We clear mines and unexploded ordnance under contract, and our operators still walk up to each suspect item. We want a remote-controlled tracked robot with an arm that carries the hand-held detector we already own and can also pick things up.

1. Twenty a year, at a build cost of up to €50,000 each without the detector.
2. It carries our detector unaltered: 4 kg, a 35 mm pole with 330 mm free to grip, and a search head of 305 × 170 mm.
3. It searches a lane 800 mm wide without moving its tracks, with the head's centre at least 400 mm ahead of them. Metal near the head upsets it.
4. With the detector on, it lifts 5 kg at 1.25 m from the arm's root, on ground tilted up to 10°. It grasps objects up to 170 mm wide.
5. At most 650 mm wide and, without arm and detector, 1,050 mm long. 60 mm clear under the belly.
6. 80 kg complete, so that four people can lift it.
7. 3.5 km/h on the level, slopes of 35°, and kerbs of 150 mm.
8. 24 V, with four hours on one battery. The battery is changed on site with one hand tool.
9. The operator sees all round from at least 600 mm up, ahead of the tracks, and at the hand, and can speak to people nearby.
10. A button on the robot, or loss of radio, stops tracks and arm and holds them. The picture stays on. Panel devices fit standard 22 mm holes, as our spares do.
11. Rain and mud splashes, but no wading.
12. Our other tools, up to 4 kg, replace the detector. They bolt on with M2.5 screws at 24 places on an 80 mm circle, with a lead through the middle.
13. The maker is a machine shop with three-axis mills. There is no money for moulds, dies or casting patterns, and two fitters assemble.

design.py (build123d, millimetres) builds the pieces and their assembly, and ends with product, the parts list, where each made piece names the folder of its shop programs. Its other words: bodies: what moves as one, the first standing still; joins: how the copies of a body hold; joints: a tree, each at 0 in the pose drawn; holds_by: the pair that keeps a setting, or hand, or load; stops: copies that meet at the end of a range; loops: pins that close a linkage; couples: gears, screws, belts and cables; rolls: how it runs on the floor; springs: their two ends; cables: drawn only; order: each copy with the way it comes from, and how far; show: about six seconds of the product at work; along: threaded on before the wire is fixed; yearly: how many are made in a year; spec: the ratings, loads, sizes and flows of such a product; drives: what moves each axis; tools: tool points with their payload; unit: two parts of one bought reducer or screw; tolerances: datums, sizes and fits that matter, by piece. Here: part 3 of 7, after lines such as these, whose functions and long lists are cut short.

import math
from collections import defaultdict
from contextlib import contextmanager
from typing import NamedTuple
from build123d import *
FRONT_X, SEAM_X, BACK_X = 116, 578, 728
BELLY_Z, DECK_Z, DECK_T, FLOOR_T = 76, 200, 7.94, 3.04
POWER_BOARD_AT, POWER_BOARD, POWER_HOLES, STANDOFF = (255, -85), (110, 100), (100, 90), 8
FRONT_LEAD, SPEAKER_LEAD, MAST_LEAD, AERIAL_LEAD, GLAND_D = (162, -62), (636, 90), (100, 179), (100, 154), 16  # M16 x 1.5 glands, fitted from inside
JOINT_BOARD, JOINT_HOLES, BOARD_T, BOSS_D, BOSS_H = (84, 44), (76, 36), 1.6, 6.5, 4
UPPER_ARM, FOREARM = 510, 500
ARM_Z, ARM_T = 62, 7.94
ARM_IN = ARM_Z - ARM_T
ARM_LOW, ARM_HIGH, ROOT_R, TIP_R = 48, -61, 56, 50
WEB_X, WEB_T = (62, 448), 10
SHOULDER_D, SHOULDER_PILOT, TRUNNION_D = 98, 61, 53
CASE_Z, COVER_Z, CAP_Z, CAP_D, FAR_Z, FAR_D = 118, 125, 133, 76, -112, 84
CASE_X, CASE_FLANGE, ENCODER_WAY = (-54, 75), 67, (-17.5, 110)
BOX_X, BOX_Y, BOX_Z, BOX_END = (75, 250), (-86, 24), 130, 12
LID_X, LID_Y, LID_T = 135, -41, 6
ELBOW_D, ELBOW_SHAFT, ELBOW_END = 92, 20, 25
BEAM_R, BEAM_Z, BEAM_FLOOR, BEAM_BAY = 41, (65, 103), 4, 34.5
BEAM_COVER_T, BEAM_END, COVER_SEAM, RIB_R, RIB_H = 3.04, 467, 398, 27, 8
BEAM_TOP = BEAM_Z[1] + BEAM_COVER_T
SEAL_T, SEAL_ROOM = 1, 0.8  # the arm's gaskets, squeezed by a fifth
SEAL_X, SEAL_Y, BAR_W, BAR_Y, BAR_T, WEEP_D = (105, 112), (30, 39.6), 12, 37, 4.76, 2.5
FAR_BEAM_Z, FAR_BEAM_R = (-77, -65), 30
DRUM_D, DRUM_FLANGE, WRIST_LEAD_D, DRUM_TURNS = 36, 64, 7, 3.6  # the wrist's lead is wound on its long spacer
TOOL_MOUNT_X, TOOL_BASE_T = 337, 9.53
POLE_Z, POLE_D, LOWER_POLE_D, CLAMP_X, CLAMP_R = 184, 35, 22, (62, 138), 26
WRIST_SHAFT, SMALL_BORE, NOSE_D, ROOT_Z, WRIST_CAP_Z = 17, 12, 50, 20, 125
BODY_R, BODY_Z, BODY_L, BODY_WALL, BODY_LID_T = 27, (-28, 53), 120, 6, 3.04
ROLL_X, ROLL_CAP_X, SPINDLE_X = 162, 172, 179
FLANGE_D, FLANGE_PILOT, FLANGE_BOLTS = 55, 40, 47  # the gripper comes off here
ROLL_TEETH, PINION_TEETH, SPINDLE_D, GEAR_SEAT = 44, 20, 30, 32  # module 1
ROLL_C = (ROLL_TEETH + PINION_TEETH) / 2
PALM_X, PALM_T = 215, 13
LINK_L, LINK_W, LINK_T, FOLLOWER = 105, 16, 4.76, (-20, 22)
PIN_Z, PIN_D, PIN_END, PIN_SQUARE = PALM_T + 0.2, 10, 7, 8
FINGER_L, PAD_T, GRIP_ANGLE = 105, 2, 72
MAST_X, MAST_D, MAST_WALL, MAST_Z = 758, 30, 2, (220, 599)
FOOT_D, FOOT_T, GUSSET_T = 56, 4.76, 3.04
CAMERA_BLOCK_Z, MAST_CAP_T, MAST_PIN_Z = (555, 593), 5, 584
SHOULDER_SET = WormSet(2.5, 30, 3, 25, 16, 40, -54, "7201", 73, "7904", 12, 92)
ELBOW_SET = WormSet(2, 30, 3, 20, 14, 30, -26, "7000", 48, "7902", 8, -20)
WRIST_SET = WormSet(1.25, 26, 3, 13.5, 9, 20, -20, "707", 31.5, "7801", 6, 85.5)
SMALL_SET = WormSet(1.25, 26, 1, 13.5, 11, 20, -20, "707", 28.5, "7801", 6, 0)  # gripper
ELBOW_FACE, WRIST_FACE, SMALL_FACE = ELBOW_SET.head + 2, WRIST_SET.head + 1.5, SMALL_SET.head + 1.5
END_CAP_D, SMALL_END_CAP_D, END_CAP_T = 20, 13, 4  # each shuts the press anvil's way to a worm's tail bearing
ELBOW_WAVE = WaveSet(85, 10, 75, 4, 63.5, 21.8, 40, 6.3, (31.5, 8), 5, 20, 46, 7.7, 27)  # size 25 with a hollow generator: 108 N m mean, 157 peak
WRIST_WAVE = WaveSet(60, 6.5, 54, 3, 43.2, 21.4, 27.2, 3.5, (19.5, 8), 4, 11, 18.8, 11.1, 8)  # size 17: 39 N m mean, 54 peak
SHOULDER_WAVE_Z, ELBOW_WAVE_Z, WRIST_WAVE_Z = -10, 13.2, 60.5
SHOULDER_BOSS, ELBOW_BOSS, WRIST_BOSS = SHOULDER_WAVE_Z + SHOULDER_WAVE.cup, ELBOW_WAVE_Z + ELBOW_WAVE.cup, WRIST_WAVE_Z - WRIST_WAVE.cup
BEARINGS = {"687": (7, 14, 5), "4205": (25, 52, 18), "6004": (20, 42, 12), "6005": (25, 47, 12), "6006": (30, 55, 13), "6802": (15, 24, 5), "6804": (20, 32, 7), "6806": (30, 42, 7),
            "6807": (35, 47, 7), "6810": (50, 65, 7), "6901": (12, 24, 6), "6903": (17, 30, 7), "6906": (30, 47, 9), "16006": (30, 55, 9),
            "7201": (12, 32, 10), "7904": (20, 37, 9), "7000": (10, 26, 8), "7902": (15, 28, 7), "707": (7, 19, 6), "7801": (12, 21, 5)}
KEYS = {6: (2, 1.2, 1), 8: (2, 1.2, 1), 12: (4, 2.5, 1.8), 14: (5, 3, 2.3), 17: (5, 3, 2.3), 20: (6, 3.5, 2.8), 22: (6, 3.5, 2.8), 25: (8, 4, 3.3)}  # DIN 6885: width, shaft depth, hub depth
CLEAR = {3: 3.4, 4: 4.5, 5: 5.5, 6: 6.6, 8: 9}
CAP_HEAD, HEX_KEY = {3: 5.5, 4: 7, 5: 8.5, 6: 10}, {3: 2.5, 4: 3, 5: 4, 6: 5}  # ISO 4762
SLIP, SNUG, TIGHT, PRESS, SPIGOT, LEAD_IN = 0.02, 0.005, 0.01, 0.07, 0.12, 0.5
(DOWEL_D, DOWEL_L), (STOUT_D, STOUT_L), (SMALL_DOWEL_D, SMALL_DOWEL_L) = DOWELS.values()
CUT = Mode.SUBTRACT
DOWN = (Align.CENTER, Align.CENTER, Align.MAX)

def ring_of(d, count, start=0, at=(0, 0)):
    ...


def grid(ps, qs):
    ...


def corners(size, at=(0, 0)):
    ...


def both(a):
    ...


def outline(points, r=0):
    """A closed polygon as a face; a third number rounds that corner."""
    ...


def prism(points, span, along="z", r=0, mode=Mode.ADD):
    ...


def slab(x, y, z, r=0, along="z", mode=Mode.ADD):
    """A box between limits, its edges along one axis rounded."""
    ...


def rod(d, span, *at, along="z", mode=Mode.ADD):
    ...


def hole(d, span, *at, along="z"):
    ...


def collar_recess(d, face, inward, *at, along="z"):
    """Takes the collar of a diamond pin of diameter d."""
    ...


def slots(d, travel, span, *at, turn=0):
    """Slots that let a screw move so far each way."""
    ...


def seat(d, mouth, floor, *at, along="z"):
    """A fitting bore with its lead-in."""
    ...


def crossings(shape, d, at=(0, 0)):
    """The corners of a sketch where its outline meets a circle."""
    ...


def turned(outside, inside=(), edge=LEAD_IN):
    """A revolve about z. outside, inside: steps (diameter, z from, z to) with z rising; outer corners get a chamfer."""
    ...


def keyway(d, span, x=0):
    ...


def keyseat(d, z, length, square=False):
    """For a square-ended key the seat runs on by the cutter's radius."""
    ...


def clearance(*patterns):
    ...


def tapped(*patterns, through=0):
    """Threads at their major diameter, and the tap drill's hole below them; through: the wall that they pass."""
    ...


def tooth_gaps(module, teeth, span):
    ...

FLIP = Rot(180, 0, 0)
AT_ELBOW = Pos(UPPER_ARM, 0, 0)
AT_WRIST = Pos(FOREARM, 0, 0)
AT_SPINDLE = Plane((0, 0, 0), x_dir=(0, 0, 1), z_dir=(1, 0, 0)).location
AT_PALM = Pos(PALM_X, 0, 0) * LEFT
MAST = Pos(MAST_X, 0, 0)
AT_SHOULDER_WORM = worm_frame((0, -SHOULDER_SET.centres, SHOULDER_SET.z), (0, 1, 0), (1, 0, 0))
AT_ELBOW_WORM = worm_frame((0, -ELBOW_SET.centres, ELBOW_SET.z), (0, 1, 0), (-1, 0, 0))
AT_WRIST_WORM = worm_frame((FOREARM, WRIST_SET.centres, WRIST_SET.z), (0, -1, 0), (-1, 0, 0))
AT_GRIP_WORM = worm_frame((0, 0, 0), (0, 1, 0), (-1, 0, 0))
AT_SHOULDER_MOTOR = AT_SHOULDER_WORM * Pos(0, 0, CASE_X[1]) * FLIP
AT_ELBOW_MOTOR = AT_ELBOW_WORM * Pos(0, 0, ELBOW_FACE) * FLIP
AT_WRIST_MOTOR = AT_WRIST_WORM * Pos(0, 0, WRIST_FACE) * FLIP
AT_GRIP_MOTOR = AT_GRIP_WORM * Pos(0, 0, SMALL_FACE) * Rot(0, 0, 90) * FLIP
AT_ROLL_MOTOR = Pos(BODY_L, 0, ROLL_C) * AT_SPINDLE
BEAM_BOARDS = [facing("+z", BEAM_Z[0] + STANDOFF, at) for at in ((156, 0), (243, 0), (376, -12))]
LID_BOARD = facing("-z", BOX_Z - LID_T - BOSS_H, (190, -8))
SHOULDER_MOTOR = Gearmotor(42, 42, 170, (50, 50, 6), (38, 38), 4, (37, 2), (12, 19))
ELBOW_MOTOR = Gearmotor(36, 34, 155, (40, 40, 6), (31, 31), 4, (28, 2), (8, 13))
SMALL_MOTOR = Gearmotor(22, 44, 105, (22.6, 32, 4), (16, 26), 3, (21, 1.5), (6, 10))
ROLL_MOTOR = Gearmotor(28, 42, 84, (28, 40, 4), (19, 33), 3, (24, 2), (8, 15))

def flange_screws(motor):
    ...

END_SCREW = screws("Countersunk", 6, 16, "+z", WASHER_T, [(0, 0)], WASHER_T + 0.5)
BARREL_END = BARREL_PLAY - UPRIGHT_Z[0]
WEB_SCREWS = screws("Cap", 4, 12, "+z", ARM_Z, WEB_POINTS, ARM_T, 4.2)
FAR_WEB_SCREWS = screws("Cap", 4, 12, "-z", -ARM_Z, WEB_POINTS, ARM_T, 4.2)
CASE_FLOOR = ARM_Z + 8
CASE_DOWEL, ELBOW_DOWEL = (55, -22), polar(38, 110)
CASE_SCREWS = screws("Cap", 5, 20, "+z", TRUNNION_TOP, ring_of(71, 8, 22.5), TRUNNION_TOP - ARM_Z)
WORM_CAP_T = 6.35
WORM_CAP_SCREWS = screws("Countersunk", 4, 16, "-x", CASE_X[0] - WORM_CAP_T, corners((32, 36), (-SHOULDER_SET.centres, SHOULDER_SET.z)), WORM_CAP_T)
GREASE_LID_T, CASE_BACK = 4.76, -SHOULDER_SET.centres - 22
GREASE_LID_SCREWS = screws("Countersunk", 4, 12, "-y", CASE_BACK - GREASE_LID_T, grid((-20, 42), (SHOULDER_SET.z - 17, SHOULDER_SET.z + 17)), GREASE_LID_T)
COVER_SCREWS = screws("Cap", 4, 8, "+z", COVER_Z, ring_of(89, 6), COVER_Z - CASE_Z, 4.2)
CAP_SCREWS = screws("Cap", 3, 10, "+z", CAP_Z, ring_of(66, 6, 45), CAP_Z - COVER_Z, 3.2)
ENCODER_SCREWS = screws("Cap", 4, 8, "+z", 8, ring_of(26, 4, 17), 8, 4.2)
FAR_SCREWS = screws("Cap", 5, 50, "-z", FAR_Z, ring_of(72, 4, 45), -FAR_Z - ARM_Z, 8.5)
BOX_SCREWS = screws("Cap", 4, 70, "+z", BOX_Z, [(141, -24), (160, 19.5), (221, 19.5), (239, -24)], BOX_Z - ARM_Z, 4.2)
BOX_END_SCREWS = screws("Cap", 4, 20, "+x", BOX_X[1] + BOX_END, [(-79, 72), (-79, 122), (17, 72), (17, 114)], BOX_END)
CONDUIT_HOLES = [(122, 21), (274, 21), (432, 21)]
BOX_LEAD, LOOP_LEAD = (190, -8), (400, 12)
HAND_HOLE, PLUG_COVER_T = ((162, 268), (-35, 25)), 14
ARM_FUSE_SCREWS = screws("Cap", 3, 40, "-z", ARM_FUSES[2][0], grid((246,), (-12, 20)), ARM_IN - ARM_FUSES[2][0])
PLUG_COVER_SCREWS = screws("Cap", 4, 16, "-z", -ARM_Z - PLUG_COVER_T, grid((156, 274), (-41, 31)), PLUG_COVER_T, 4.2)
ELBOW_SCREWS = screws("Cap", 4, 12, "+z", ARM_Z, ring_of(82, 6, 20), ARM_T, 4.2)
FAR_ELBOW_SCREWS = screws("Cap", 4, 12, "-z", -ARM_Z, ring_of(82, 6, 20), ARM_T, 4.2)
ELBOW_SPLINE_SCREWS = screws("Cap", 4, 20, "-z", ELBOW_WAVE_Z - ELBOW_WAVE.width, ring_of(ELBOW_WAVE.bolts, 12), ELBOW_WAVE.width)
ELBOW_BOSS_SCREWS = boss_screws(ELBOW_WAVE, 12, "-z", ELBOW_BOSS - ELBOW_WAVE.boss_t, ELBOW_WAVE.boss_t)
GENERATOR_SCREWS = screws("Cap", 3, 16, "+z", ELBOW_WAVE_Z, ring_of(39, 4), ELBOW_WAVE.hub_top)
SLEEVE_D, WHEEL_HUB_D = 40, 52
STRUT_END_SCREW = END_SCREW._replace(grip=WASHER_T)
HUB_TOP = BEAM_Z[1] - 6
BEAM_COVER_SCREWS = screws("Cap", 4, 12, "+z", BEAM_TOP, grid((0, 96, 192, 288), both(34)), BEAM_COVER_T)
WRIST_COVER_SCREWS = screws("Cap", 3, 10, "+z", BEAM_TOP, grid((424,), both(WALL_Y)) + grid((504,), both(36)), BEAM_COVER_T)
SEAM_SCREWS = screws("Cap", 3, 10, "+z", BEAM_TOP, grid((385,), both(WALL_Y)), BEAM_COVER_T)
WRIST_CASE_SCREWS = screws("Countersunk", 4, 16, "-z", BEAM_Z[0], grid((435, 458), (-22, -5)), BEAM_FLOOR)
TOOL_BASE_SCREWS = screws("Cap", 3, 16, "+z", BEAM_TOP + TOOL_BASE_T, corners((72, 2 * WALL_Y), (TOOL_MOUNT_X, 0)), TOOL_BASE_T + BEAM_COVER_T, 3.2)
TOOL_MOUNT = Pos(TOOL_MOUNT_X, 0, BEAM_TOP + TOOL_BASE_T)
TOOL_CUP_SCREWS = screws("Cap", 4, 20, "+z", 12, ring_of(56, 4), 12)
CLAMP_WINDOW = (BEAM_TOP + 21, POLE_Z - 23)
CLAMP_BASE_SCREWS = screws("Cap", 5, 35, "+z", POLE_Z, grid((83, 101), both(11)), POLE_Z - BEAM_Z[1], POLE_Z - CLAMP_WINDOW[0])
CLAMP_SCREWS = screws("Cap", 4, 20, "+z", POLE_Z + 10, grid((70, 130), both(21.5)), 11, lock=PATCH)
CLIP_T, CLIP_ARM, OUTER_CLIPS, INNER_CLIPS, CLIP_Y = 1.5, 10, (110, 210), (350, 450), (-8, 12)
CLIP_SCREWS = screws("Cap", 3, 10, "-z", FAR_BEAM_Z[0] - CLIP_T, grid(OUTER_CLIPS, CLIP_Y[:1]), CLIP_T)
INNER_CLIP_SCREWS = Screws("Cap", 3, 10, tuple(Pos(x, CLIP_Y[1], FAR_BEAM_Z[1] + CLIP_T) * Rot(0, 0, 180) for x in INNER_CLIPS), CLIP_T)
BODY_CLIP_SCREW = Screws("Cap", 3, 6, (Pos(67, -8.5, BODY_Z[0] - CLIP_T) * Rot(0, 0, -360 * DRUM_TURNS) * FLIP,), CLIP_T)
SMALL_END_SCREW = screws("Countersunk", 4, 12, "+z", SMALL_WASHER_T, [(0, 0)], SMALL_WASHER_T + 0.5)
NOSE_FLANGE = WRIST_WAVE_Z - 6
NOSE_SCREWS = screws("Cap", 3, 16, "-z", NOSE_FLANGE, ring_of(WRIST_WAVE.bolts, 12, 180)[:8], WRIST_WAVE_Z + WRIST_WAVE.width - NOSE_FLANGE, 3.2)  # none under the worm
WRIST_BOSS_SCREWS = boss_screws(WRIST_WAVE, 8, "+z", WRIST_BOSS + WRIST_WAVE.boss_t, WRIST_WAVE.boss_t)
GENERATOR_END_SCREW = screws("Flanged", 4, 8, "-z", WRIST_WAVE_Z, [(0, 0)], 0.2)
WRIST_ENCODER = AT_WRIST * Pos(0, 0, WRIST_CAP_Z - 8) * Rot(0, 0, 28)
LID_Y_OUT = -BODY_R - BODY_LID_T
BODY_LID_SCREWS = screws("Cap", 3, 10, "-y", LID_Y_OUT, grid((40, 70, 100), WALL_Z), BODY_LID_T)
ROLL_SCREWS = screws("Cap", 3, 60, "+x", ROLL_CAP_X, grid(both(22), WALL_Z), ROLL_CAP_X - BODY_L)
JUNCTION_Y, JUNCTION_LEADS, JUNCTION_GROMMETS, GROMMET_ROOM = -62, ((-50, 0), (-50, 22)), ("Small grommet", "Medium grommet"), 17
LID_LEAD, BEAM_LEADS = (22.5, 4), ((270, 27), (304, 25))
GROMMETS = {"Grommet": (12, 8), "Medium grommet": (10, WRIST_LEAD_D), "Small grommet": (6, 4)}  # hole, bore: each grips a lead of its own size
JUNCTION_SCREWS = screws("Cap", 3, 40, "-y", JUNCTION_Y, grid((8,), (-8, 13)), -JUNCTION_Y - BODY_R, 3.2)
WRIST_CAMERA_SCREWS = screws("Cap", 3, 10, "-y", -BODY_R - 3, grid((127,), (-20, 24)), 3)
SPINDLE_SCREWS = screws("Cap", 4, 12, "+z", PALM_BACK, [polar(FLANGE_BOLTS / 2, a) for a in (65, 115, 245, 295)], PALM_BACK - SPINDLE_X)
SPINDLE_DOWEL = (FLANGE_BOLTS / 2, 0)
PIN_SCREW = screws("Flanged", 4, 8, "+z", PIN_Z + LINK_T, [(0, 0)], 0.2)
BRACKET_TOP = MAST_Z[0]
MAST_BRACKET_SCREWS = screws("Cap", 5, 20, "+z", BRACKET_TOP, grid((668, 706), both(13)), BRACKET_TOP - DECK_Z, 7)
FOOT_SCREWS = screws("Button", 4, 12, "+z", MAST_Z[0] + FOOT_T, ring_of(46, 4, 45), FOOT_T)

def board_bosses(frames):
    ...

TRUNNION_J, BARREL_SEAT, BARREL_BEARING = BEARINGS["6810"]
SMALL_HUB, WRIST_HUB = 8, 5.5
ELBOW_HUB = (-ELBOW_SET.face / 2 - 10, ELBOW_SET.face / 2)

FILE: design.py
def worm_bore(gears, frame, face):
    """The seats of a worm's bearings, from the motor's face."""
    tail_d, (_, head_d, head_w) = BEARINGS[gears.tail_bearing][1], BEARINGS[gears.head_bearing]
    with Locations(frame * Pos(0, 0, face)):
        Cylinder(tail_d / 2, face - gears.tail, align=DOWN, mode=CUT)
        Cylinder(head_d / 2, face - gears.head + head_w + 0.5, align=DOWN, mode=CUT)
        Cone(head_d / 2 - LEAD_IN, head_d / 2 + LEAD_IN, 2 * LEAD_IN, align=DOWN, mode=CUT)


# ================================================================ upper arm
def grommet_hole(piece, at, span):
    """Leaves a wall of 3 at the span's end."""
    hole(GROMMETS[piece][0], span, at)
    hole(GROMMET_ROOM, (span[0], span[1] - math.copysign(3, span[1] - span[0])), at)

def arm_plate(s):
    span = (s * ARM_IN, s * ARM_Z)
    with BuildPart() as plate:
        with BuildSketch(Plane.XY.offset(min(span))) as shape:
            Circle(ROOT_R)
            with Locations((UPPER_ARM, 0)):
                Circle(TIP_R)
            back = [(BOX_X[1] + BOX_END, ARM_HIGH), (BOX_X[1] + BOX_END, BOX_Y[0]), (BOX_X[0], BOX_Y[0]), (BOX_X[0], ARM_HIGH)] * (s > 0)  # closes the arm box
            add(outline([(0, ARM_HIGH + 8), (0, ARM_LOW), (UPPER_ARM, ARM_LOW), (UPPER_ARM + 20, -42), (UPPER_ARM - 6, ARM_HIGH), *back, (40, ARM_HIGH)]))
            fillet(shape.vertices().filter_by(lambda v: abs(v.Y) > 30), 4.2)
        extrude(amount=ARM_T)
        seat(SHOULDER_PILOT, *span[::-1])
        seat(SHOULDER_PILOT, *span, (UPPER_ARM, 0))
        for x in ((262, 380), (420, 456)) if s > 0 else ((70, 146), (284, 380), (420, 456)):
            slab(x, (ARM_HIGH + WEB_T + 2, ARM_LOW - WEB_T - 2), (s * ARM_IN, s * (ARM_IN + 4.5)), 7, mode=CUT)
        if s > 0:
            grommet_hole("Medium grommet", BOX_LEAD, span)  # leads of the arm box
            clearance(WEB_SCREWS, ELBOW_SCREWS.at(AT_ELBOW))
            hole(DOWEL_D, span, CASE_DOWEL, (UPPER_ARM + ELBOW_DOWEL[0], ELBOW_DOWEL[1]))
            hole(WEEP_D, span, (80, -18), (151, 10))  # the arm box drains into the arm's hollow
            tapped(CASE_SCREWS, BOX_SCREWS, ARM_FUSE_SCREWS, through=ARM_T)
        else:
            grommet_hole("Grommet", LOOP_LEAD, span)  # the elbow loop leaves where the strut never passes
            slab(*HAND_HOLE, span, 7, mode=CUT)  # the arm's leads are plugged through it
            clearance(FAR_WEB_SCREWS, FAR_ELBOW_SCREWS.at(AT_ELBOW))
            tapped(FAR_SCREWS, PLUG_COVER_SCREWS, through=ARM_T)
    return plate.part


def make_left_arm_plate():
    return arm_plate(1)


def make_right_arm_plate():
    return arm_plate(-1)


def make_plug_cover():
    (x0, x1), (y0, y1) = HAND_HOLE
    with BuildPart() as cover:
        slab((x0 - 12, x1 + 12), (y0 - 12, y1 + 12), (-ARM_Z - PLUG_COVER_T, -ARM_Z), 3)
        slab((x0, x1), (y0 - 8, y1 + 8), (2.5 - ARM_Z - PLUG_COVER_T, -ARM_Z), 7, mode=CUT)
        clearance(PLUG_COVER_SCREWS)
    return cover.part


def make_lower_web():
    span = (ARM_LOW - WEB_T, ARM_LOW)
    with BuildPart() as web:
        slab(WEB_X, span, both(ARM_IN))
        slab((WEB_X[0] + 6, 326), (span[0], ARM_LOW - 3), both(40), 7, "y", CUT)
        slab((334, WEB_X[1] - 12), span, both(40), 12, "y", CUT)
        for x in range(96, 320, 50):
            slab((x - 15, x + 15), span, (-4, 32), 14, "y", CUT)
        tapped(WEB_SCREWS, FAR_WEB_SCREWS)
    return web.part


def make_upper_web():
    bays = [((70, 106), (-40, 40)), ((138, 258), (-40, 40)), ((290, 404), (4, 40)), ((290, WEB_X[1] + 8), (-40, 0))]
    with BuildPart() as web:
        slab(WEB_X, (ARM_HIGH, ARM_HIGH + WEB_T), both(ARM_IN))
        for x, z in bays:
            slab(x, (ARM_HIGH + 2.5, ARM_HIGH + WEB_T), z, 4.2, "y", CUT)
        hole(GLAND_D, (ARM_HIGH, ARM_HIGH + WEB_T), *CONDUIT_HOLES, along="y")
        tapped(WEB_SCREWS, FAR_WEB_SCREWS)
    return web.part


def make_shoulder_case():
    y = -SHOULDER_SET.centres
    with BuildPart() as case:
        with BuildSketch(Plane.XY.offset(ARM_Z)) as shape:
            Circle(SHOULDER_D / 2)
            add(outline([(CASE_X[0], y - 22), (60, y - 22), (60, BOX_Y[0] + 2), (CASE_X[1], BOX_Y[0] + 2), (CASE_X[1], -10), (40, -10), (0, y + 28), (CASE_X[0], y + 28)]))
            fillet(crossings(shape, SHOULDER_D) + [shape.vertices().sort_by_distance((60, y - 22))[0]], 6.5)
        extrude(amount=CASE_Z - ARM_Z)
        slab((CASE_FLANGE, CASE_X[1]), (BOX_Y[0] + 2, -10), (CASE_Z, BOX_Z))
        slab((60, CASE_FLANGE), (y - 22, -10), (CASE_Z, COVER_Z))
        rod(SHOULDER_PILOT - SPIGOT, (ARM_IN, ARM_Z))
        seat(82, CASE_Z, CASE_FLOOR)
        seat(TRUNNION_D, CASE_FLOOR, ARM_IN)
        worm_bore(SHOULDER_SET, AT_SHOULDER_WORM, CASE_X[1])
        clearance(CASE_SCREWS)
        hole(DOWEL_D, (ARM_Z, ARM_Z + 11), CASE_DOWEL)
        hole(14, (CASE_BACK, y), (10, SHOULDER_SET.z), along="y")  # grease goes in here
        hole(6.6, (30, CASE_X[1]), ENCODER_WAY, along="x")  # the encoder's lead, bedded in sealant
        tapped(COVER_SCREWS, WORM_CAP_SCREWS, GREASE_LID_SCREWS, flange_screws(SHOULDER_MOTOR).at(AT_SHOULDER_MOTOR))
    return case.part


def make_worm_cap():
    y, span = -SHOULDER_SET.centres, (CASE_X[0] - WORM_CAP_T, CASE_X[0])
    with BuildPart() as cap:
        slab(span, (y - 22, y + 28), (ARM_Z + 1, CASE_Z), 1, "x")
        hole(26, (CASE_X[0] - 1, CASE_X[0]), (y, SHOULDER_SET.z), along="x")  # clears the inner ring
        clearance(WORM_CAP_SCREWS)
    return cap.part


def make_grease_lid():
    with BuildPart() as lid:
        slab((-27, 49), (CASE_BACK - GREASE_LID_T, CASE_BACK), (SHOULDER_SET.z - 24, SHOULDER_SET.z + 24), 2, "y")
        clearance(GREASE_LID_SCREWS)
    return lid.part


def make_shoulder_cover():
    with BuildPart() as cover:
        turned([(82 - SPIGOT, CASE_Z - 3, CASE_Z), (SHOULDER_D, CASE_Z, COVER_Z)], [(50, CASE_Z - 3, COVER_Z)])
        clearance(COVER_SCREWS)
        tapped(CAP_SCREWS, through=COVER_Z - CASE_Z + 3)
    return cover.part


def make_shoulder_cap():
    with BuildPart() as cap:
        turned([(CAP_D, COVER_Z, CAP_Z)])
        clearance(CAP_SCREWS, ENCODER_SCREWS.at(Pos(0, 0, COVER_Z)))
    return cap.part


def make_shoulder_bearing_cup():  # its nose finds its place in the barrel's far bearing before it is screwed tight
    floor, shoulder, tip = FAR_Z + 4, BARREL_END - 0.1, BARREL_END + BARREL_BEARING
    with BuildPart() as cup:
        turned([(FAR_D, FAR_Z, -ARM_Z), (TRUNNION_D, -ARM_Z, shoulder), (TRUNNION_J - SLIP, shoulder, tip)])
        seat(42, tip, floor)
        clearance(FAR_SCREWS)
    return cup.part


SCALLOPS, SCALLOP = ((91, 131), (143, 184), (196, 236)), 26
BOARD_WELL, BOX_SEAL = ((146, 234), (-32, 15.5)), ((137, 243), (-38, 22.6))


def make_arm_box():
    y, (top, low), lip = -SHOULDER_SET.centres, BOX_Y, SCALLOPS[0][0]
    with BuildPart() as box:
        prism([(BOX_X[0], top), (BOX_X[1], top), (BOX_X[1], low), (LID_X, low), (LID_X, -16, 6.5), (lip, -16, 6), (lip, -10), (BOX_X[0], -10)], (ARM_Z, BOX_Z))
        prism([(LID_X, LID_Y, 3.5), (BOX_X[1] + 1, LID_Y), (BOX_X[1] + 1, low + 1), (LID_X, low + 1)], (BOX_Z - LID_T, BOX_Z), mode=CUT)
        for x in SCALLOPS:
            prism([(top, BOX_Z), (top + SCALLOP, BOX_Z), (top, BOX_Z - SCALLOP)], x, "x", mode=CUT)
            slab(x, (top - 12, top + 3), (ARM_Z, BOX_Z), 6.5, mode=CUT)  # the ribs stand proud
        prism([(LID_Y, BOX_Z), (0, BOX_Z), (0, BOX_Z + LID_Y)], (lip, LID_X), "x", mode=CUT)
        slab(BOX_X, (y - 22, y + 22), (ARM_Z, SHOULDER_SET.z + 22), mode=CUT)  # gearmotor
        slab((BOX_X[0] - 7, lip - 3), (y - 27, y + 37), (ARM_Z, SHOULDER_SET.z + 26), 6.5, mode=CUT)  # its flange, and the encoder's lead
        slab(*BOARD_WELL, (ARM_Z, BOX_Z), 6.5, mode=CUT)  # joint board
        slab(*[(a - 0.2, b + 0.2) for a, b in BOX_SEAL], (BOX_Z - LID_T - SEAL_ROOM, BOX_Z), 7.2, mode=CUT)
        clearance(BOX_SCREWS)
        tapped(BOX_END_SCREWS)
    return box.part


def screw_spots(*patterns):
    return [tuple(place.position)[:2] for s in patterns for place in s.places]


def gasket_holes(pattern, span, edge):
    """A hole that comes near the edge is cut open to it."""
    d = CLEAR[pattern.d]
    for x, y in screw_spots(pattern):
        if abs(y) < edge < abs(y) + d / 2 + SEAL_T:
            slots(d, d, span, (x, y + math.copysign(d, y)), turn=90)
        else:
            hole(d, span, (x, y))


def make_arm_box_gasket():
    span = (BOX_Z - LID_T - SEAL_ROOM, BOX_Z - LID_T - SEAL_ROOM + SEAL_T)
    with BuildPart() as gasket:
        slab(*BOX_SEAL, span, 7)
        slab(*BOARD_WELL, span, 6.5, mode=CUT)
        gasket_holes(BOX_SCREWS, span, BOX_SEAL[1][1])
    return gasket.part


def make_arm_box_lid():
    with BuildPart() as lid:
        prism([(LID_X + 0.2, LID_Y + 0.2, 3.5), (BOX_X[1] - 0.2, LID_Y + 0.2), (BOX_X[1] - 0.2, BOX_Y[1]), (LID_X + 0.2, BOX_Y[1])], (BOX_Z - LID_T, BOX_Z))
        board_bosses([LID_BOARD])
        clearance(BOX_SCREWS)
    return lid.part


def make_arm_box_end():
    with BuildPart() as end:
        slab((BOX_X[1], BOX_X[1] + BOX_END), BOX_Y, (ARM_Z, BOX_Z), 1, "x")
        slab((BOX_X[1], BOX_X[1] + BOX_END - 3), (-72, 10), (ARM_Z + 6, BOX_Z - 10), 7, "x", CUT)
        clearance(BOX_END_SCREWS)
    return end.part


ELBOW_CHAMBER, ELBOW_SPLIT, ELBOW_LIP = 67, ELBOW_WAVE_Z - ELBOW_WAVE.width / 2, ARM_Z - 3
ELBOW_BEARINGS = (BEARINGS["6004"][2] - ELBOW_LIP, ELBOW_LIP - BEARINGS["6006"][2])  # their inner faces
SLEEVE_Z = (ELBOW_BEARINGS[0] + 0.2, ELBOW_WAVE_Z - ELBOW_WAVE.hub_top)


def make_elbow_case():
    y = -ELBOW_SET.centres
    with BuildPart() as case:
        with BuildSketch(Plane.XY.offset(-ARM_IN)) as shape:
            Circle(ELBOW_D / 2)
            add(outline([(-ELBOW_FACE, ARM_HIGH), (12, ARM_HIGH), (30, y - 15), (30, y + 21), (-42, 18), (-ELBOW_FACE, 0)]))
            fillet([v for v in crossings(shape, ELBOW_D) if v.X > 0], 6.5)
        extrude(amount=ARM_IN + ELBOW_SPLIT)
        rod(SHOULDER_PILOT - SPIGOT, (-ARM_Z, -ARM_IN))
        seat(ELBOW_WAVE.d + SLIP, ELBOW_SPLIT, ELBOW_WAVE_Z - ELBOW_WAVE.width - 4.7)  # the circular spline centres case and barrel
        hole(ELBOW_CHAMBER, (ELBOW_BEARINGS[0], ELBOW_SPLIT))
        seat(BEARINGS["6004"][1] - SNUG, ELBOW_BEARINGS[0], -ELBOW_LIP)
        hole(36, (-ARM_Z, 0))
        worm_bore(ELBOW_SET, AT_ELBOW_WORM, ELBOW_FACE)
        hole(END_CAP_D, (-ELBOW_SET.tail, ELBOW_D / 2), (y, ELBOW_SET.z), along="x")  # an anvil backs the tail bearing's inner ring through it
        tapped(FAR_ELBOW_SCREWS, flange_screws(ELBOW_MOTOR).at(AT_ELBOW_MOTOR))
    return case.part


def make_elbow_barrel():  # houses the elbow's strain wave set
    with BuildPart() as barrel:
        turned([(ELBOW_D, ELBOW_SPLIT, ARM_IN), (SHOULDER_PILOT - SPIGOT, ARM_IN, ARM_Z)],
               [(ELBOW_WAVE.d + SLIP, ELBOW_SPLIT, ELBOW_WAVE_Z), (66, ELBOW_WAVE_Z, ELBOW_BEARINGS[1]), (BEARINGS["6006"][1] - SNUG, ELBOW_BEARINGS[1], ELBOW_LIP), (49, ELBOW_LIP, ARM_Z)])
        hole(DOWEL_D, (ARM_IN - 10, ARM_IN), ELBOW_DOWEL)
        tapped(ELBOW_SCREWS, ELBOW_SPLINE_SCREWS)
    return barrel.part


ELBOW_KEYS = ((ELBOW_SHAFT, sum(FAR_BEAM_Z) / 2, 12, True), (ELBOW_END, (BEAM_Z[0] + HUB_TOP) / 2, 32, True))


def make_elbow_shaft():  # the flexspline drives its flange; it passes through the wave generator to the strut
    near = ELBOW_BEARINGS[1]
    with BuildPart() as shaft:
        turned([(ELBOW_SHAFT - TIGHT, FAR_BEAM_Z[0], ELBOW_BOSS), (ELBOW_WAVE.boss, ELBOW_BOSS, near - 1), (37, near - 1, near), (BEARINGS["6006"][0], near, BEAM_Z[0]), (ELBOW_END - SLIP, BEAM_Z[0], HUB_TOP - 0.5)])
        for key in ELBOW_KEYS:
            keyseat(*key)
        tapped(END_SCREW.at(Pos(0, 0, HUB_TOP)), STRUT_END_SCREW.at(Pos(0, 0, FAR_BEAM_Z[0]) * FLIP), ELBOW_BOSS_SCREWS)
    return shaft.part


def make_elbow_sleeve():  # joins worm wheel and wave generator, on two bearings round the shaft
    (low, high), (_, bore, width), collar = SLEEVE_Z, BEARINGS["6804"], ELBOW_SET.z + ELBOW_HUB[1]
    with BuildPart() as tube:
        turned([(SLEEVE_D - SLIP, low + 1, collar), (ELBOW_WAVE.hub - SLIP, collar, high)], [(bore - SNUG, low + 1, low + width), (29, low + width, high - width), (bore - SNUG, high - width, high)])
        tapped(GENERATOR_SCREWS)
    return tube.part


def shaft_spacer(d, bore, span):
    with BuildPart() as spacer:
        turned([(d, *span)], [(bore + 0.1, *span)], 0.1)
    return spacer.part


def make_long_elbow_spacer():
    return shaft_spacer(22.5, ELBOW_SHAFT, (SLEEVE_Z[1], ELBOW_BOSS - ELBOW_WAVE.boss_t))


def make_short_elbow_spacer():
    return shaft_spacer(26, ELBOW_SHAFT, (FAR_BEAM_Z[1], -ELBOW_LIP))


# ================================================================ forearm
def round_ended(r, end):
    return [(-r, -r, r), (end, -r), (end, r), (-r, r, r)]


BEAM_STANDOFFS = [frame * Pos(*at, -STANDOFF) for frame in BEAM_BOARDS for at in corners(JOINT_HOLES)]


def seam_bar(play=0, mode=Mode.ADD):
    slab((COVER_SEAM - BAR_W / 2 - play, COVER_SEAM + BAR_W / 2 + play), both(BAR_Y + play), (BEAM_Z[1] - BAR_T, BEAM_Z[1]), 3 + play, mode=mode)


def make_seam_bar():  # bridges the bay under the covers' seam, and carries the gasket there
    with BuildPart() as bar:
        seam_bar()
    return bar.part


def forearm_seal(thickness, play=0, mode=Mode.ADD):
    """One band round the boards' bays and the wrist's case, with a web under the covers' seam."""
    inner, outer, web = SEAL_Y[0] - play, SEAL_Y[1] + play, BAR_W / 2 - 1 + play
    with BuildSketch(Plane.XY.offset(BEAM_Z[1])) as band:
        add(outline(wrist_outline(SEAL_X[0] - play, outer), 3 + play))
        add(outline([(SEAL_X[1] + play, -inner), (COVER_SEAM - web, -inner), (COVER_SEAM - web, inner), (SEAL_X[1] + play, inner)], 3), mode=CUT)
        add(outline(wrist_outline(COVER_SEAM + web, inner), 3), mode=CUT)
    extrude(band.sketch, amount=thickness, mode=mode)


def make_forearm_gasket():
    with BuildPart() as gasket:
        forearm_seal(SEAL_T)
        for pattern in (BEAM_COVER_SCREWS, TOOL_BASE_SCREWS, SEAM_SCREWS, WRIST_COVER_SCREWS):
            gasket_holes(pattern, (BEAM_Z[1], BEAM_TOP), SEAL_Y[1])
    return gasket.part


def make_forearm_beam():  # its closed bays hold the boards of wrist, roll and grip
    bay = (BEAM_Z[0] + BEAM_FLOOR, BEAM_Z[1])
    with BuildPart() as beam:
        prism(round_ended(BEAM_R, BEAM_END), BEAM_Z)
        for x in ((22, 78), (112, 187), (197, 283)):
            slab(x, both(BEAM_R - 5), bay, 7, mode=CUT)
        slab((170, 310), both(27), bay, mode=CUT)
        slab((293, BEAM_END + 8), both(BEAM_BAY), bay, 7, mode=CUT)
        seat(33, BEAM_Z[1], HUB_TOP)
        hole(ELBOW_END, BEAM_Z)
        keyway(ELBOW_END, (BEAM_Z[0], HUB_TOP))
        seam_bar(0.1, CUT)
        for piece, at in zip(GROMMETS, BEAM_LEADS):
            grommet_hole(piece, at, BEAM_Z[::-1])
        hole(WEEP_D, (BEAM_Z[0], bay[0]), (73, 31), (BEAM_END - 6, 32))  # each bay drains at its lowest corner
        hole(4.2, (BEAM_Z[0], bay[0]), *[tuple(place.position)[:2] for place in BEAM_STANDOFFS])  # clinch standoffs
        clearance(WRIST_CASE_SCREWS)
        tapped(BEAM_COVER_SCREWS, SEAM_SCREWS, WRIST_COVER_SCREWS, TOOL_BASE_SCREWS, CLAMP_BASE_SCREWS)
    return beam.part


def make_forearm_cover():
    rib, start, end = BEAM_TOP + RIB_H, CLAMP_X[1] + 1, TOOL_MOUNT_X - 44
    with BuildPart() as cover:
        prism(round_ended(BEAM_R, COVER_SEAM - 0.2), (BEAM_Z[1], BEAM_TOP))
        prism(round_ended(RIB_R, CLAMP_X[0] - 1), (BEAM_TOP, rib))  # the rib's flanks are upright
        slab((start, end), both(RIB_R), (BEAM_TOP, rib))
        rod(44, (rib, rib + 3))
        for x in ((3 - RIB_R, CLAMP_X[0] - 4), (start + 3, end - 3)):
            slab(x, both(RIB_R - 3), (BEAM_Z[1], rib - 2.5), RIB_R - 3 if x[0] < 0 else 7, mode=CUT)
        hole(GROMMETS["Small grommet"][0], (BEAM_Z[1], BEAM_TOP), (TOOL_MOUNT_X, 0))  # lead of the detector or another tool
        forearm_seal(SEAL_ROOM, 0.2, CUT)
        clearance(BEAM_COVER_SCREWS, SEAM_SCREWS, TOOL_BASE_SCREWS, CLAMP_BASE_SCREWS)
    return cover.part


WRIST_INPUT = (WRIST_SET.z - WRIST_HUB - BEARINGS["6901"][2], WRIST_SET.z + WRIST_HUB)  # lower faces of the wheel's bearings
WRIST_BEARING, WRIST_BUSH_D, WRIST_BUSH_Z = ROOT_Z + 3, 38, 95.5
WRIST_END = WRIST_INPUT[1] + BEARINGS["6901"][2]


def wrist_outline(start, r=BEAM_R):
    return [(start, -r), (FOREARM + r, -r, r), (FOREARM + r, r, r), (start, r)]


def make_wrist_case():
    axis, floor, spline = (FOREARM, 0), WRIST_SET.z - WRIST_HUB, WRIST_WAVE_Z + WRIST_WAVE.width
    with BuildPart() as case:
        prism(wrist_outline(BEAM_END), BEAM_Z)
        prism([(428, -27.5, 2), (BEAM_END, -27.5, 6.5), (BEAM_END, -BEAM_R), (BEAM_END + 2, -BEAM_R), (BEAM_END + 2, 10), (BEAM_END, 10), (BEAM_END, 1, 6.5), (428, 1, 2)],
              (BEAM_Z[0] + BEAM_FLOOR, 86))  # tongue, screwed into the beam
        seat(WRIST_BUSH_D, BEAM_Z[1], WRIST_BUSH_Z, axis)
        hole(36.5, (floor, BEAM_Z[1]), axis)
        seat(BEARINGS["6901"][1], floor, WRIST_INPUT[0], axis)
        hole(21, BEAM_Z, axis)
        seat(WRIST_WAVE.d + SLIP, BEAM_Z[0], spline, axis)
        hole(46, (spline, spline + 1), axis)
        worm_bore(WRIST_SET, AT_WRIST_WORM, WRIST_FACE)
        hole(SMALL_END_CAP_D, (FOREARM - WRIST_SET.tail, FOREARM + BEAM_R), (WRIST_SET.centres, WRIST_SET.z), along="x")  # the anvil's way
        tapped(WRIST_CASE_SCREWS, WRIST_COVER_SCREWS, NOSE_SCREWS.at(AT_WRIST), flange_screws(SMALL_MOTOR).at(AT_WRIST_MOTOR))
    return case.part


def make_wrist_bush():  # holds the wheel's upper bearing
    top = BEAM_Z[1] - 2
    with BuildPart() as bush:
        turned([(29, WRIST_INPUT[1], WRIST_BUSH_Z), (WRIST_BUSH_D + PRESS, WRIST_BUSH_Z, top)], [(BEARINGS["6901"][1], WRIST_INPUT[1], WRIST_END + 0.1), (21, WRIST_END + 0.1, top)])
    return bush.part


WRIST_WHEEL_KEY = (SMALL_BORE, WRIST_SET.z, 10)


def make_wrist_wheel_shaft():  # from the worm wheel to the wave generator
    collar = WRIST_WAVE_Z + WRIST_WAVE.hub_top
    with BuildPart() as shaft:
        turned([(WRIST_WAVE.shaft - SLIP, WRIST_WAVE_Z + 0.2, collar), (15, collar, WRIST_INPUT[0]), (SMALL_BORE - TIGHT, WRIST_INPUT[0], WRIST_END - 0.5)], edge=0.3)
        keyseat(*WRIST_WHEEL_KEY)
        tapped(SMALL_END_SCREW.at(Pos(0, 0, WRIST_END)), GENERATOR_END_SCREW)
    return shaft.part


def make_wrist_nose():  # houses the wrist's strain wave set and the near bearing, which is bonded in
    low, top, (_, bore, width) = ROOT_Z + 1, WRIST_WAVE_Z + 4, BEARINGS["6903"]
    with BuildPart() as nose:
        turned([(NOSE_D, low, NOSE_FLANGE), (WRIST_WAVE.d + 5, NOSE_FLANGE, top)],
               [(26, low, WRIST_BEARING), (bore - SNUG, WRIST_BEARING, WRIST_BEARING + width), (45, WRIST_BEARING + width, WRIST_WAVE_Z), (WRIST_WAVE.d + SLIP, WRIST_WAVE_Z, top)])
        hole(CAP_HEAD[3] + 0.5, (low, NOSE_FLANGE), *screw_spots(NOSE_SCREWS))  # flutes for the screws' heads
        clearance(NOSE_SCREWS)
    return nose.part


def make_wrist_cover():
    with BuildPart() as cover:
        prism(wrist_outline(COVER_SEAM), (BEAM_Z[1], BEAM_TOP))
        prism(wrist_outline(COVER_SEAM, RIB_R), (BEAM_TOP, BEAM_TOP + RIB_H))
        rod(44, (BEAM_TOP + RIB_H, WRIST_CAP_Z), (FOREARM, 0))
        slab((COVER_SEAM + 8, FOREARM + 19), both(19), (BEAM_Z[1], 111), 19, mode=CUT)  # encoder's lead
        hole(38, (BEAM_Z[1], WRIST_CAP_Z - 8), (FOREARM, 0))
        forearm_seal(SEAL_ROOM, 0.2, CUT)
        clearance(WRIST_COVER_SCREWS, ENCODER_SCREWS.at(WRIST_ENCODER))
    return cover.part


def make_forearm_strut():
    low, high = FAR_BEAM_Z
    with BuildPart() as strut:
        slab((-FAR_BEAM_R, FOREARM + FAR_BEAM_R), both(FAR_BEAM_R), FAR_BEAM_Z, FAR_BEAM_R)
        ribs = (20, *OUTER_CLIPS, *INNER_CLIPS)
        for start, end in zip(ribs, ribs[1:]):
            slab((start + 6, end - 6), both(FAR_BEAM_R - 5), (low, high - 3), 7, mode=CUT)
        seat(ELBOW_SHAFT, *FAR_BEAM_Z)
        keyway(ELBOW_SHAFT, FAR_BEAM_Z)
        seat(BEARINGS["6903"][1], low, low + 7, (FOREARM, 0))
        hole(26, FAR_BEAM_Z, (FOREARM, 0))
        tapped(CLIP_SCREWS, INNER_CLIP_SCREWS, through=high - low)
    return strut.part


BODY_KEY = (WRIST_SHAFT, (BODY_Z[0] + ROOT_Z) / 2, 45)


def make_wrist_shaft():  # the flexspline drives its flange
    shoulder = WRIST_BEARING + BEARINGS["6903"][2]
    with BuildPart() as shaft:
        turned([(WRIST_SHAFT - SLIP, FAR_BEAM_Z[0] + 0.5, WRIST_BEARING - 2), (WRIST_SHAFT, WRIST_BEARING, shoulder), (21, shoulder, shoulder + 0.5), (27, shoulder + 0.5, WRIST_BOSS), (WRIST_WAVE.bore - SLIP, WRIST_BOSS, WRIST_BOSS + 3)])
        keyseat(*BODY_KEY)
        tapped(SMALL_END_SCREW.at(Pos(0, 0, FAR_BEAM_Z[0]) * FLIP), WRIST_BOSS_SCREWS)
    return shaft.part


def make_short_wrist_spacer():
    return shaft_spacer(21, WRIST_SHAFT, (ROOT_Z, WRIST_BEARING))


def make_long_wrist_spacer():  # the drum of the wrist's lead, which lies between its flange and the strut
    length = BODY_Z[0] - FAR_BEAM_Z[0] - BEARINGS["6903"][2]
    with BuildPart() as spacer:
        turned([(DRUM_FLANGE, 0, 2), (DRUM_D, 2, length - 6), (21, length - 6, length)], [(WRIST_SHAFT + 0.1, 0, length)])
    return spacer.part


def make_tool_base():
    with BuildPart() as base:
        slab((TOOL_MOUNT_X - 43, TOOL_MOUNT_X + 43), both(45), (BEAM_TOP, BEAM_TOP + TOOL_BASE_T), 2)
        hole(46, (BEAM_TOP, BEAM_TOP + TOOL_BASE_T), (TOOL_MOUNT_X, 0))
        clearance(TOOL_BASE_SCREWS)
        tapped(TOOL_CUP_SCREWS.at(TOOL_MOUNT), through=TOOL_BASE_T)
    return base.part


def make_tool_mount():
    with BuildPart() as cup:
        turned([(73, 0, 34), (86, 34, 40)], [(46, 0, 12), (66, 12, 40)])
        hole(2.9, (34, 40), *ring_of(80, 24))
        clearance(TOOL_CUP_SCREWS)
    return cup.part

def make_clamp_base():
    with BuildPart() as base:
        slab(CLAMP_X, both(CLAMP_R), (BEAM_TOP, POLE_Z - 1))
        hole(POLE_D, CLAMP_X, (0, POLE_Z), along="x")
        slab(CLAMP_X, both(CLAMP_R - 5), CLAMP_WINDOW, 10, "x", CUT)
        clearance(CLAMP_BASE_SCREWS)
        tapped(CLAMP_SCREWS)
    return base.part


def make_clamp_cap():
    half = [(CLAMP_R, POLE_Z), (CLAMP_R, POLE_Z + 10), (13, POLE_Z + 23)]
    with BuildPart() as cap:
        prism(half + [(-y, z) for y, z in half[::-1]], CLAMP_X, "x")
        hole(POLE_D, CLAMP_X, (0, POLE_Z), along="x")
        for x, y in grid((CLAMP_X[0] + 4, CLAMP_X[1] - 4), both(CLAMP_R)):
            slab((x - 10, x + 10), (y - 9, y + 9), (POLE_Z + 10, POLE_Z + 23), 4.2, mode=CUT)
        clearance(CLAMP_SCREWS)
    return cap.part


# ================================================================ wrist and gripper
def make_wrist_body():
    step, low, high = NOSE_D / 2 + 1, BODY_Z[0] + BODY_WALL, BODY_Z[1] - BODY_WALL
    with BuildPart() as body:
        prism(round_ended(BODY_R, BODY_L), BODY_Z)
        slab((-BODY_R, step), both(BODY_R), (ROOT_Z, BODY_Z[1]), mode=CUT)  # room for the wrist's nose
        prism([(20, low, 7), (BODY_L + 8, low), (BODY_L + 8, high), (step + 3, high, 7), (step + 3, ROOT_Z - 3), (20, ROOT_Z - 3, 7)], (-BODY_R, BODY_R - BODY_WALL), "y", mode=CUT)
        for x in ((32, 62), (72, 102)):
            for z in BODY_Z:
                slab(x, (-13, 22), (z - 2.5, z + 2.5), 4.2, mode=CUT)
        hole(GROMMET_ROOM, (-BODY_R, 12 - BODY_R), LID_LEAD, along="y")
        seat(WRIST_SHAFT, ROOT_Z, BODY_Z[0])
        keyway(WRIST_SHAFT, (BODY_Z[0], ROOT_Z))
        tapped(BODY_LID_SCREWS, ROLL_SCREWS, JUNCTION_SCREWS)
        tapped(BODY_CLIP_SCREW, through=BODY_WALL)
    return body.part


def make_wrist_lid():
    with BuildPart() as lid:
        slab((0, BODY_L), (LID_Y_OUT, -BODY_R), BODY_Z, 1, "y")
        hole(GROMMETS["Grommet"][0], (LID_Y_OUT, -BODY_R), LID_LEAD, along="y")
        clearance(BODY_LID_SCREWS, JUNCTION_SCREWS)
    return lid.part


def make_junction_box():
    with BuildPart() as box:
        slab((0, 34), (JUNCTION_Y, LID_Y_OUT), (-14, 38), 2, "y")
        slab((14, 31), (JUNCTION_Y + 3, LID_Y_OUT), (-11, 35), 4.2, "y", CUT)
        for piece, at in zip(JUNCTION_GROMMETS, JUNCTION_LEADS):
            hole(GROMMETS[piece][0], (30, 34), at, along="x")
        clearance(JUNCTION_SCREWS)
    return box.part


ROLL_BEARING_X, GEAR_X, PINION_X = 130, (140, 150), (139, 151)
PINION_BEARINGS, PINION_SOCKET, ROLL_DOWELS = (("6802", BODY_L + ROLL_MOTOR.pilot[1]), ("687", ROLL_X)), 136.5, grid(both(20), (ROLL_C,))
PINION_JOURNALS = [(BEARINGS[code][0] + TIGHT, (x, x + BEARINGS[code][2])) for code, x in PINION_BEARINGS]


def make_roll_housing():
    cavity = (ROLL_BEARING_X + 7, ROLL_X)
    with BuildPart() as housing:
        slab((BODY_L, ROLL_X), both(BODY_R), BODY_Z)
        hole(48, cavity, along="x")
        hole(25, cavity, (0, ROLL_C), along="x")
        seat(BEARINGS["6806"][1], cavity[0], ROLL_BEARING_X, along="x")
        hole(35, (BODY_L, ROLL_X), along="x")
        seat(ROLL_MOTOR.pilot[0], BODY_L, PINION_JOURNALS[0][1][1], (0, ROLL_C), along="x")  # the pinion's bearing, and the gear motor's pilot behind it
        hole(20, (BODY_L, ROLL_X), (0, ROLL_C), along="x")
        hole(SMALL_DOWEL_D, (ROLL_X - SMALL_DOWEL_L / 2 - 2, ROLL_X), *ROLL_DOWELS, along="x")
        clearance(ROLL_SCREWS)
        tapped(flange_screws(ROLL_MOTOR).at(AT_ROLL_MOTOR), WRIST_CAMERA_SCREWS)
    return housing.part


def make_roll_cap():
    with BuildPart() as cap:
        slab((ROLL_X, ROLL_CAP_X), both(BODY_R), BODY_Z)
        seat(BEARINGS["6807"][1], ROLL_X, ROLL_X + 7.1, along="x")
        hole(43.5, (ROLL_X, ROLL_CAP_X), along="x")
        seat(BEARINGS["687"][1], ROLL_X, ROLL_X + 5.1, (0, ROLL_C), along="x")
        hole(11, (ROLL_X, ROLL_X + 6), (0, ROLL_C), along="x")
        hole(SMALL_DOWEL_D, (ROLL_X, ROLL_X + SMALL_DOWEL_L / 2 + 2), *ROLL_DOWELS, along="x")
        collar_recess(SMALL_DOWEL_D, ROLL_X, 1, ROLL_DOWELS[1], along="x")
        clearance(ROLL_SCREWS)
    return cap.part


GEAR_BORE, GEAR_HUB = GEAR_SEAT - PRESS, (GEAR_X[0], ROLL_X)


def make_roll_spindle():  # stepped, so that the gear passes over no bearing's seat
    start, seat_x, flange = ROLL_BEARING_X - 2, ROLL_BEARING_X + 7, ROLL_CAP_X + 1
    with BuildPart() as spindle:
        turned([(SPINDLE_D, start, seat_x), (GEAR_SEAT, seat_x, ROLL_X), (BEARINGS["6807"][0], ROLL_X, ROLL_X + 7), (38.5, ROLL_X + 7, flange), (FLANGE_D, flange, SPINDLE_X)],
               [(23, start, SPINDLE_X - 3), (FLANGE_PILOT, SPINDLE_X - 3, SPINDLE_X)], 0.3)
        hole(SMALL_DOWEL_D, (flange, SPINDLE_X), SPINDLE_DOWEL)
        tapped(SPINDLE_SCREWS, through=SPINDLE_X - flange)
    return spindle.part


def make_roll_gear():  # pressed on the spindle
    with BuildPart() as gear:
        turned([(ROLL_TEETH + 2, *GEAR_X), (38.5, GEAR_X[1], GEAR_HUB[1])], edge=0)
        tooth_gaps(1, ROLL_TEETH, GEAR_X)
        seat(GEAR_BORE, *GEAR_HUB[::-1])
    return gear.part


def make_pinion_blank():
    (near_d, near), (far_d, far) = PINION_JOURNALS
    with BuildPart() as blank:
        turned([(near_d, *near), (17, near[1], PINION_X[0]), (PINION_TEETH + 2, *PINION_X), (9, PINION_X[1], far[0]), (far_d, *far)], edge=0.3)
        hole(ROLL_MOTOR.shaft[0], (near[0], PINION_SOCKET + 3))
    return blank.part


PINION_RELIEF = KEYS[ROLL_MOTOR.shaft[0]][0] + 0.5


def make_roll_pinion():  # runs between two bearings of its own; the gear motor's shaft only turns it
    with BuildPart() as pinion:
        add(make_pinion_blank())
        tooth_gaps(1, PINION_TEETH, PINION_X)
        hole(PINION_RELIEF, both(PINION_TEETH), (0, PINION_SOCKET), along="x")  # the keyway's chips break off in this cross hole
        keyway(ROLL_MOTOR.shaft[0], (BODY_L, PINION_SOCKET))
    return pinion.part


GRIP_Y, GRIP_CHAMBER = SMALL_SET.centres, 36


def make_palm():
    x, y, face, front = FOLLOWER[0], GRIP_Y + FOLLOWER[1], SPINDLE_X - PALM_X, 25
    half = [(-SMALL_FACE, y + 9, 6), (x + 14, y + 9, 10), (front, GRIP_Y + 14, 12)]
    with BuildPart() as palm:
        prism(half + [(p, -q, r) for p, q, r in half[::-1]], both(PALM_T))
        seat(GRIP_CHAMBER, PALM_T, -PALM_T, (0, -GRIP_Y), (0, GRIP_Y))
        seat(PIN_D, PALM_T, -PALM_T, (x, -y), (x, y))
        rod(FLANGE_D, (face, -SMALL_FACE), along="x")
        rod(FLANGE_PILOT - 3 * SLIP, (face - 2.5, face), along="x")
        hole(37, (face - 2.5, -SMALL_FACE), along="x")  # the gear motor's flange
        hole(SMALL_DOWEL_D, (face, face + SMALL_DOWEL_L / 2 + 2), SPINDLE_DOWEL, along="x")
        worm_bore(SMALL_SET, AT_GRIP_WORM, SMALL_FACE)
        hole(SMALL_END_CAP_D, (-SMALL_SET.tail, front), along="x")  # the anvil's way
        clearance(SPINDLE_SCREWS.at(AT_PALM.inverse() * AT_SPINDLE))
        tapped(flange_screws(SMALL_MOTOR).at(AT_GRIP_MOTOR))
    return palm.part


def make_palm_bush():
    span = (SMALL_HUB + 0.2, PALM_T)
    with BuildPart() as bush:
        turned([(GRIP_CHAMBER + PRESS, *span)], [(SMALL_BORE + 0.02, *span)])
    return bush.part


PIN_TOP, GRIP_KEY = PIN_Z + LINK_T - 0.2, (SMALL_BORE, 0, 2 * SMALL_HUB, True)


def make_drive_pin():
    with BuildPart() as pin:
        turned([(SMALL_BORE - SLIP, -PIN_TOP, PIN_TOP)], edge=0)
        for s in (-1, 1):
            with BuildSketch(Plane.XY.offset(s * PIN_Z)):
                Circle(SMALL_BORE)
                Rectangle(PIN_SQUARE - 3 * SLIP, PIN_SQUARE - 3 * SLIP, mode=CUT)
            extrude(amount=s * LINK_T, mode=CUT)
        keyseat(*GRIP_KEY)
        tapped(PIN_SCREW.at(Pos(), FLIP))
    return pin.part


def make_link_pin():
    with BuildPart() as pin:
        turned([(PIN_END - SLIP, -PIN_TOP, -PIN_Z), (PIN_D - 0.05, -PIN_Z, PIN_Z), (PIN_END - SLIP, PIN_Z, PIN_TOP)], edge=0.3)
        tapped(PIN_SCREW.at(Pos(), FLIP))
    return pin.part


def finger_link(square):
    span = (PIN_Z, PIN_Z + LINK_T)
    with BuildPart() as link:
        slab((-LINK_W / 2, LINK_L + LINK_W / 2), both(LINK_W / 2), span, LINK_W / 2)
        slab((22, LINK_L - 22), both(3), span, 3, mode=CUT)
        hole(PIN_END, span, (0, 0), (LINK_L, 0))
        if square:
            slab(both(PIN_SQUARE / 2), both(PIN_SQUARE / 2), span, mode=CUT)
    return link.part


def make_drive_link():
    return finger_link(True)


def make_guide_link():
    return finger_link(False)


JAW_Y = PAD_T + 0.25 - GRIP_Y


def make_finger():
    x, y = FOLLOWER
    with BuildPart() as finger:
        prism([(x - 9, y + 9, 8), (x - 9, y - 4, 8), (-9, -6, 6), (-4, JAW_Y, 3), (FINGER_L, JAW_Y), (FINGER_L, JAW_Y + 7, 3), (24, JAW_Y + 16, 20), (8, 10, 10), (x + 4, y + 9, 8)], both(PALM_T))
        for s in (-1, 1):
            slab((16, FINGER_L), both(30), (s * 8, s * PALM_T), mode=CUT)
        seat(PIN_D, PALM_T, -PALM_T, (0, 0), FOLLOWER)
    return finger.part


def make_finger_pad():
    with BuildPart() as pad:
        slab((FINGER_L - 70, FINGER_L), (JAW_Y - PAD_T, JAW_Y), both(8))
        for x in range(38, 87, 6):  # slanting ribs on one spine; water leaves between them
            prism([(x, -5), (x + 2, -5), (x + 17, 10), (x + 15, 10)], (JAW_Y - PAD_T, JAW_Y), "y", 0.5, CUT)
    return pad.part


# ================================================================ mast, rack and front bracket
def make_mast_bracket():
    start, tip, under = 655, MAST_X + 33, BRACKET_TOP - 7
    with BuildPart() as bracket:
        prism([(start, -33, 8), (tip, -33, 33), (tip, 33, 33), (start, 33, 8)], (under, BRACKET_TOP))
        slab((start, BACK_X), both(21), (DECK_Z, under))
        prism([(BACK_X, under), (tip - 8, under), (tip - 12, 202), (BACK_X + 14, 188), (BACK_X, 188)], both(21), "y")
        hole(14, (DECK_Z, BRACKET_TOP), (688, 0))
        hole(11, (188, BRACKET_TOP), (MAST_X, 0))  # the cameras' lead rises here, and the mast drains
        hole(4.5, both(21), (BACK_X + 5, 195), (BACK_X + 5, 206), along="y")
        clearance(MAST_BRACKET_SCREWS)
        tapped(FOOT_SCREWS.at(MAST))
    return bracket.part


def make_mast_foot():
    with BuildPart() as foot:
        rod(FOOT_D, (MAST_Z[0], MAST_Z[0] + FOOT_T))
        hole(MAST_D + 0.2, (MAST_Z[0], MAST_Z[0] + FOOT_T))
        clearance(FOOT_SCREWS)
    return foot.part


def make_mast_gusset():
    z = MAST_Z[0] + FOOT_T
    with BuildPart() as gusset:
        prism([(MAST_D / 2, z), (FOOT_D / 2 - 1, z), (FOOT_D / 2 - 1, z + 3), (MAST_D / 2 + 3, z + 29), (MAST_D / 2, z + 29)], both(GUSSET_T / 2), "y")
    return gusset.part


def make_mast_tube():
    with BuildPart() as tube:
        rod(MAST_D, MAST_Z)
        hole(MAST_D - 2 * MAST_WALL, MAST_Z)
        hole(CLEAR[4], (MAST_D / 2 - 4, MAST_D / 2), (0, MAST_PIN_Z), along="x")
        hole(8.5, (-MAST_D / 2, 6 - MAST_D / 2), (0, 568), along="x")
    return tube.part
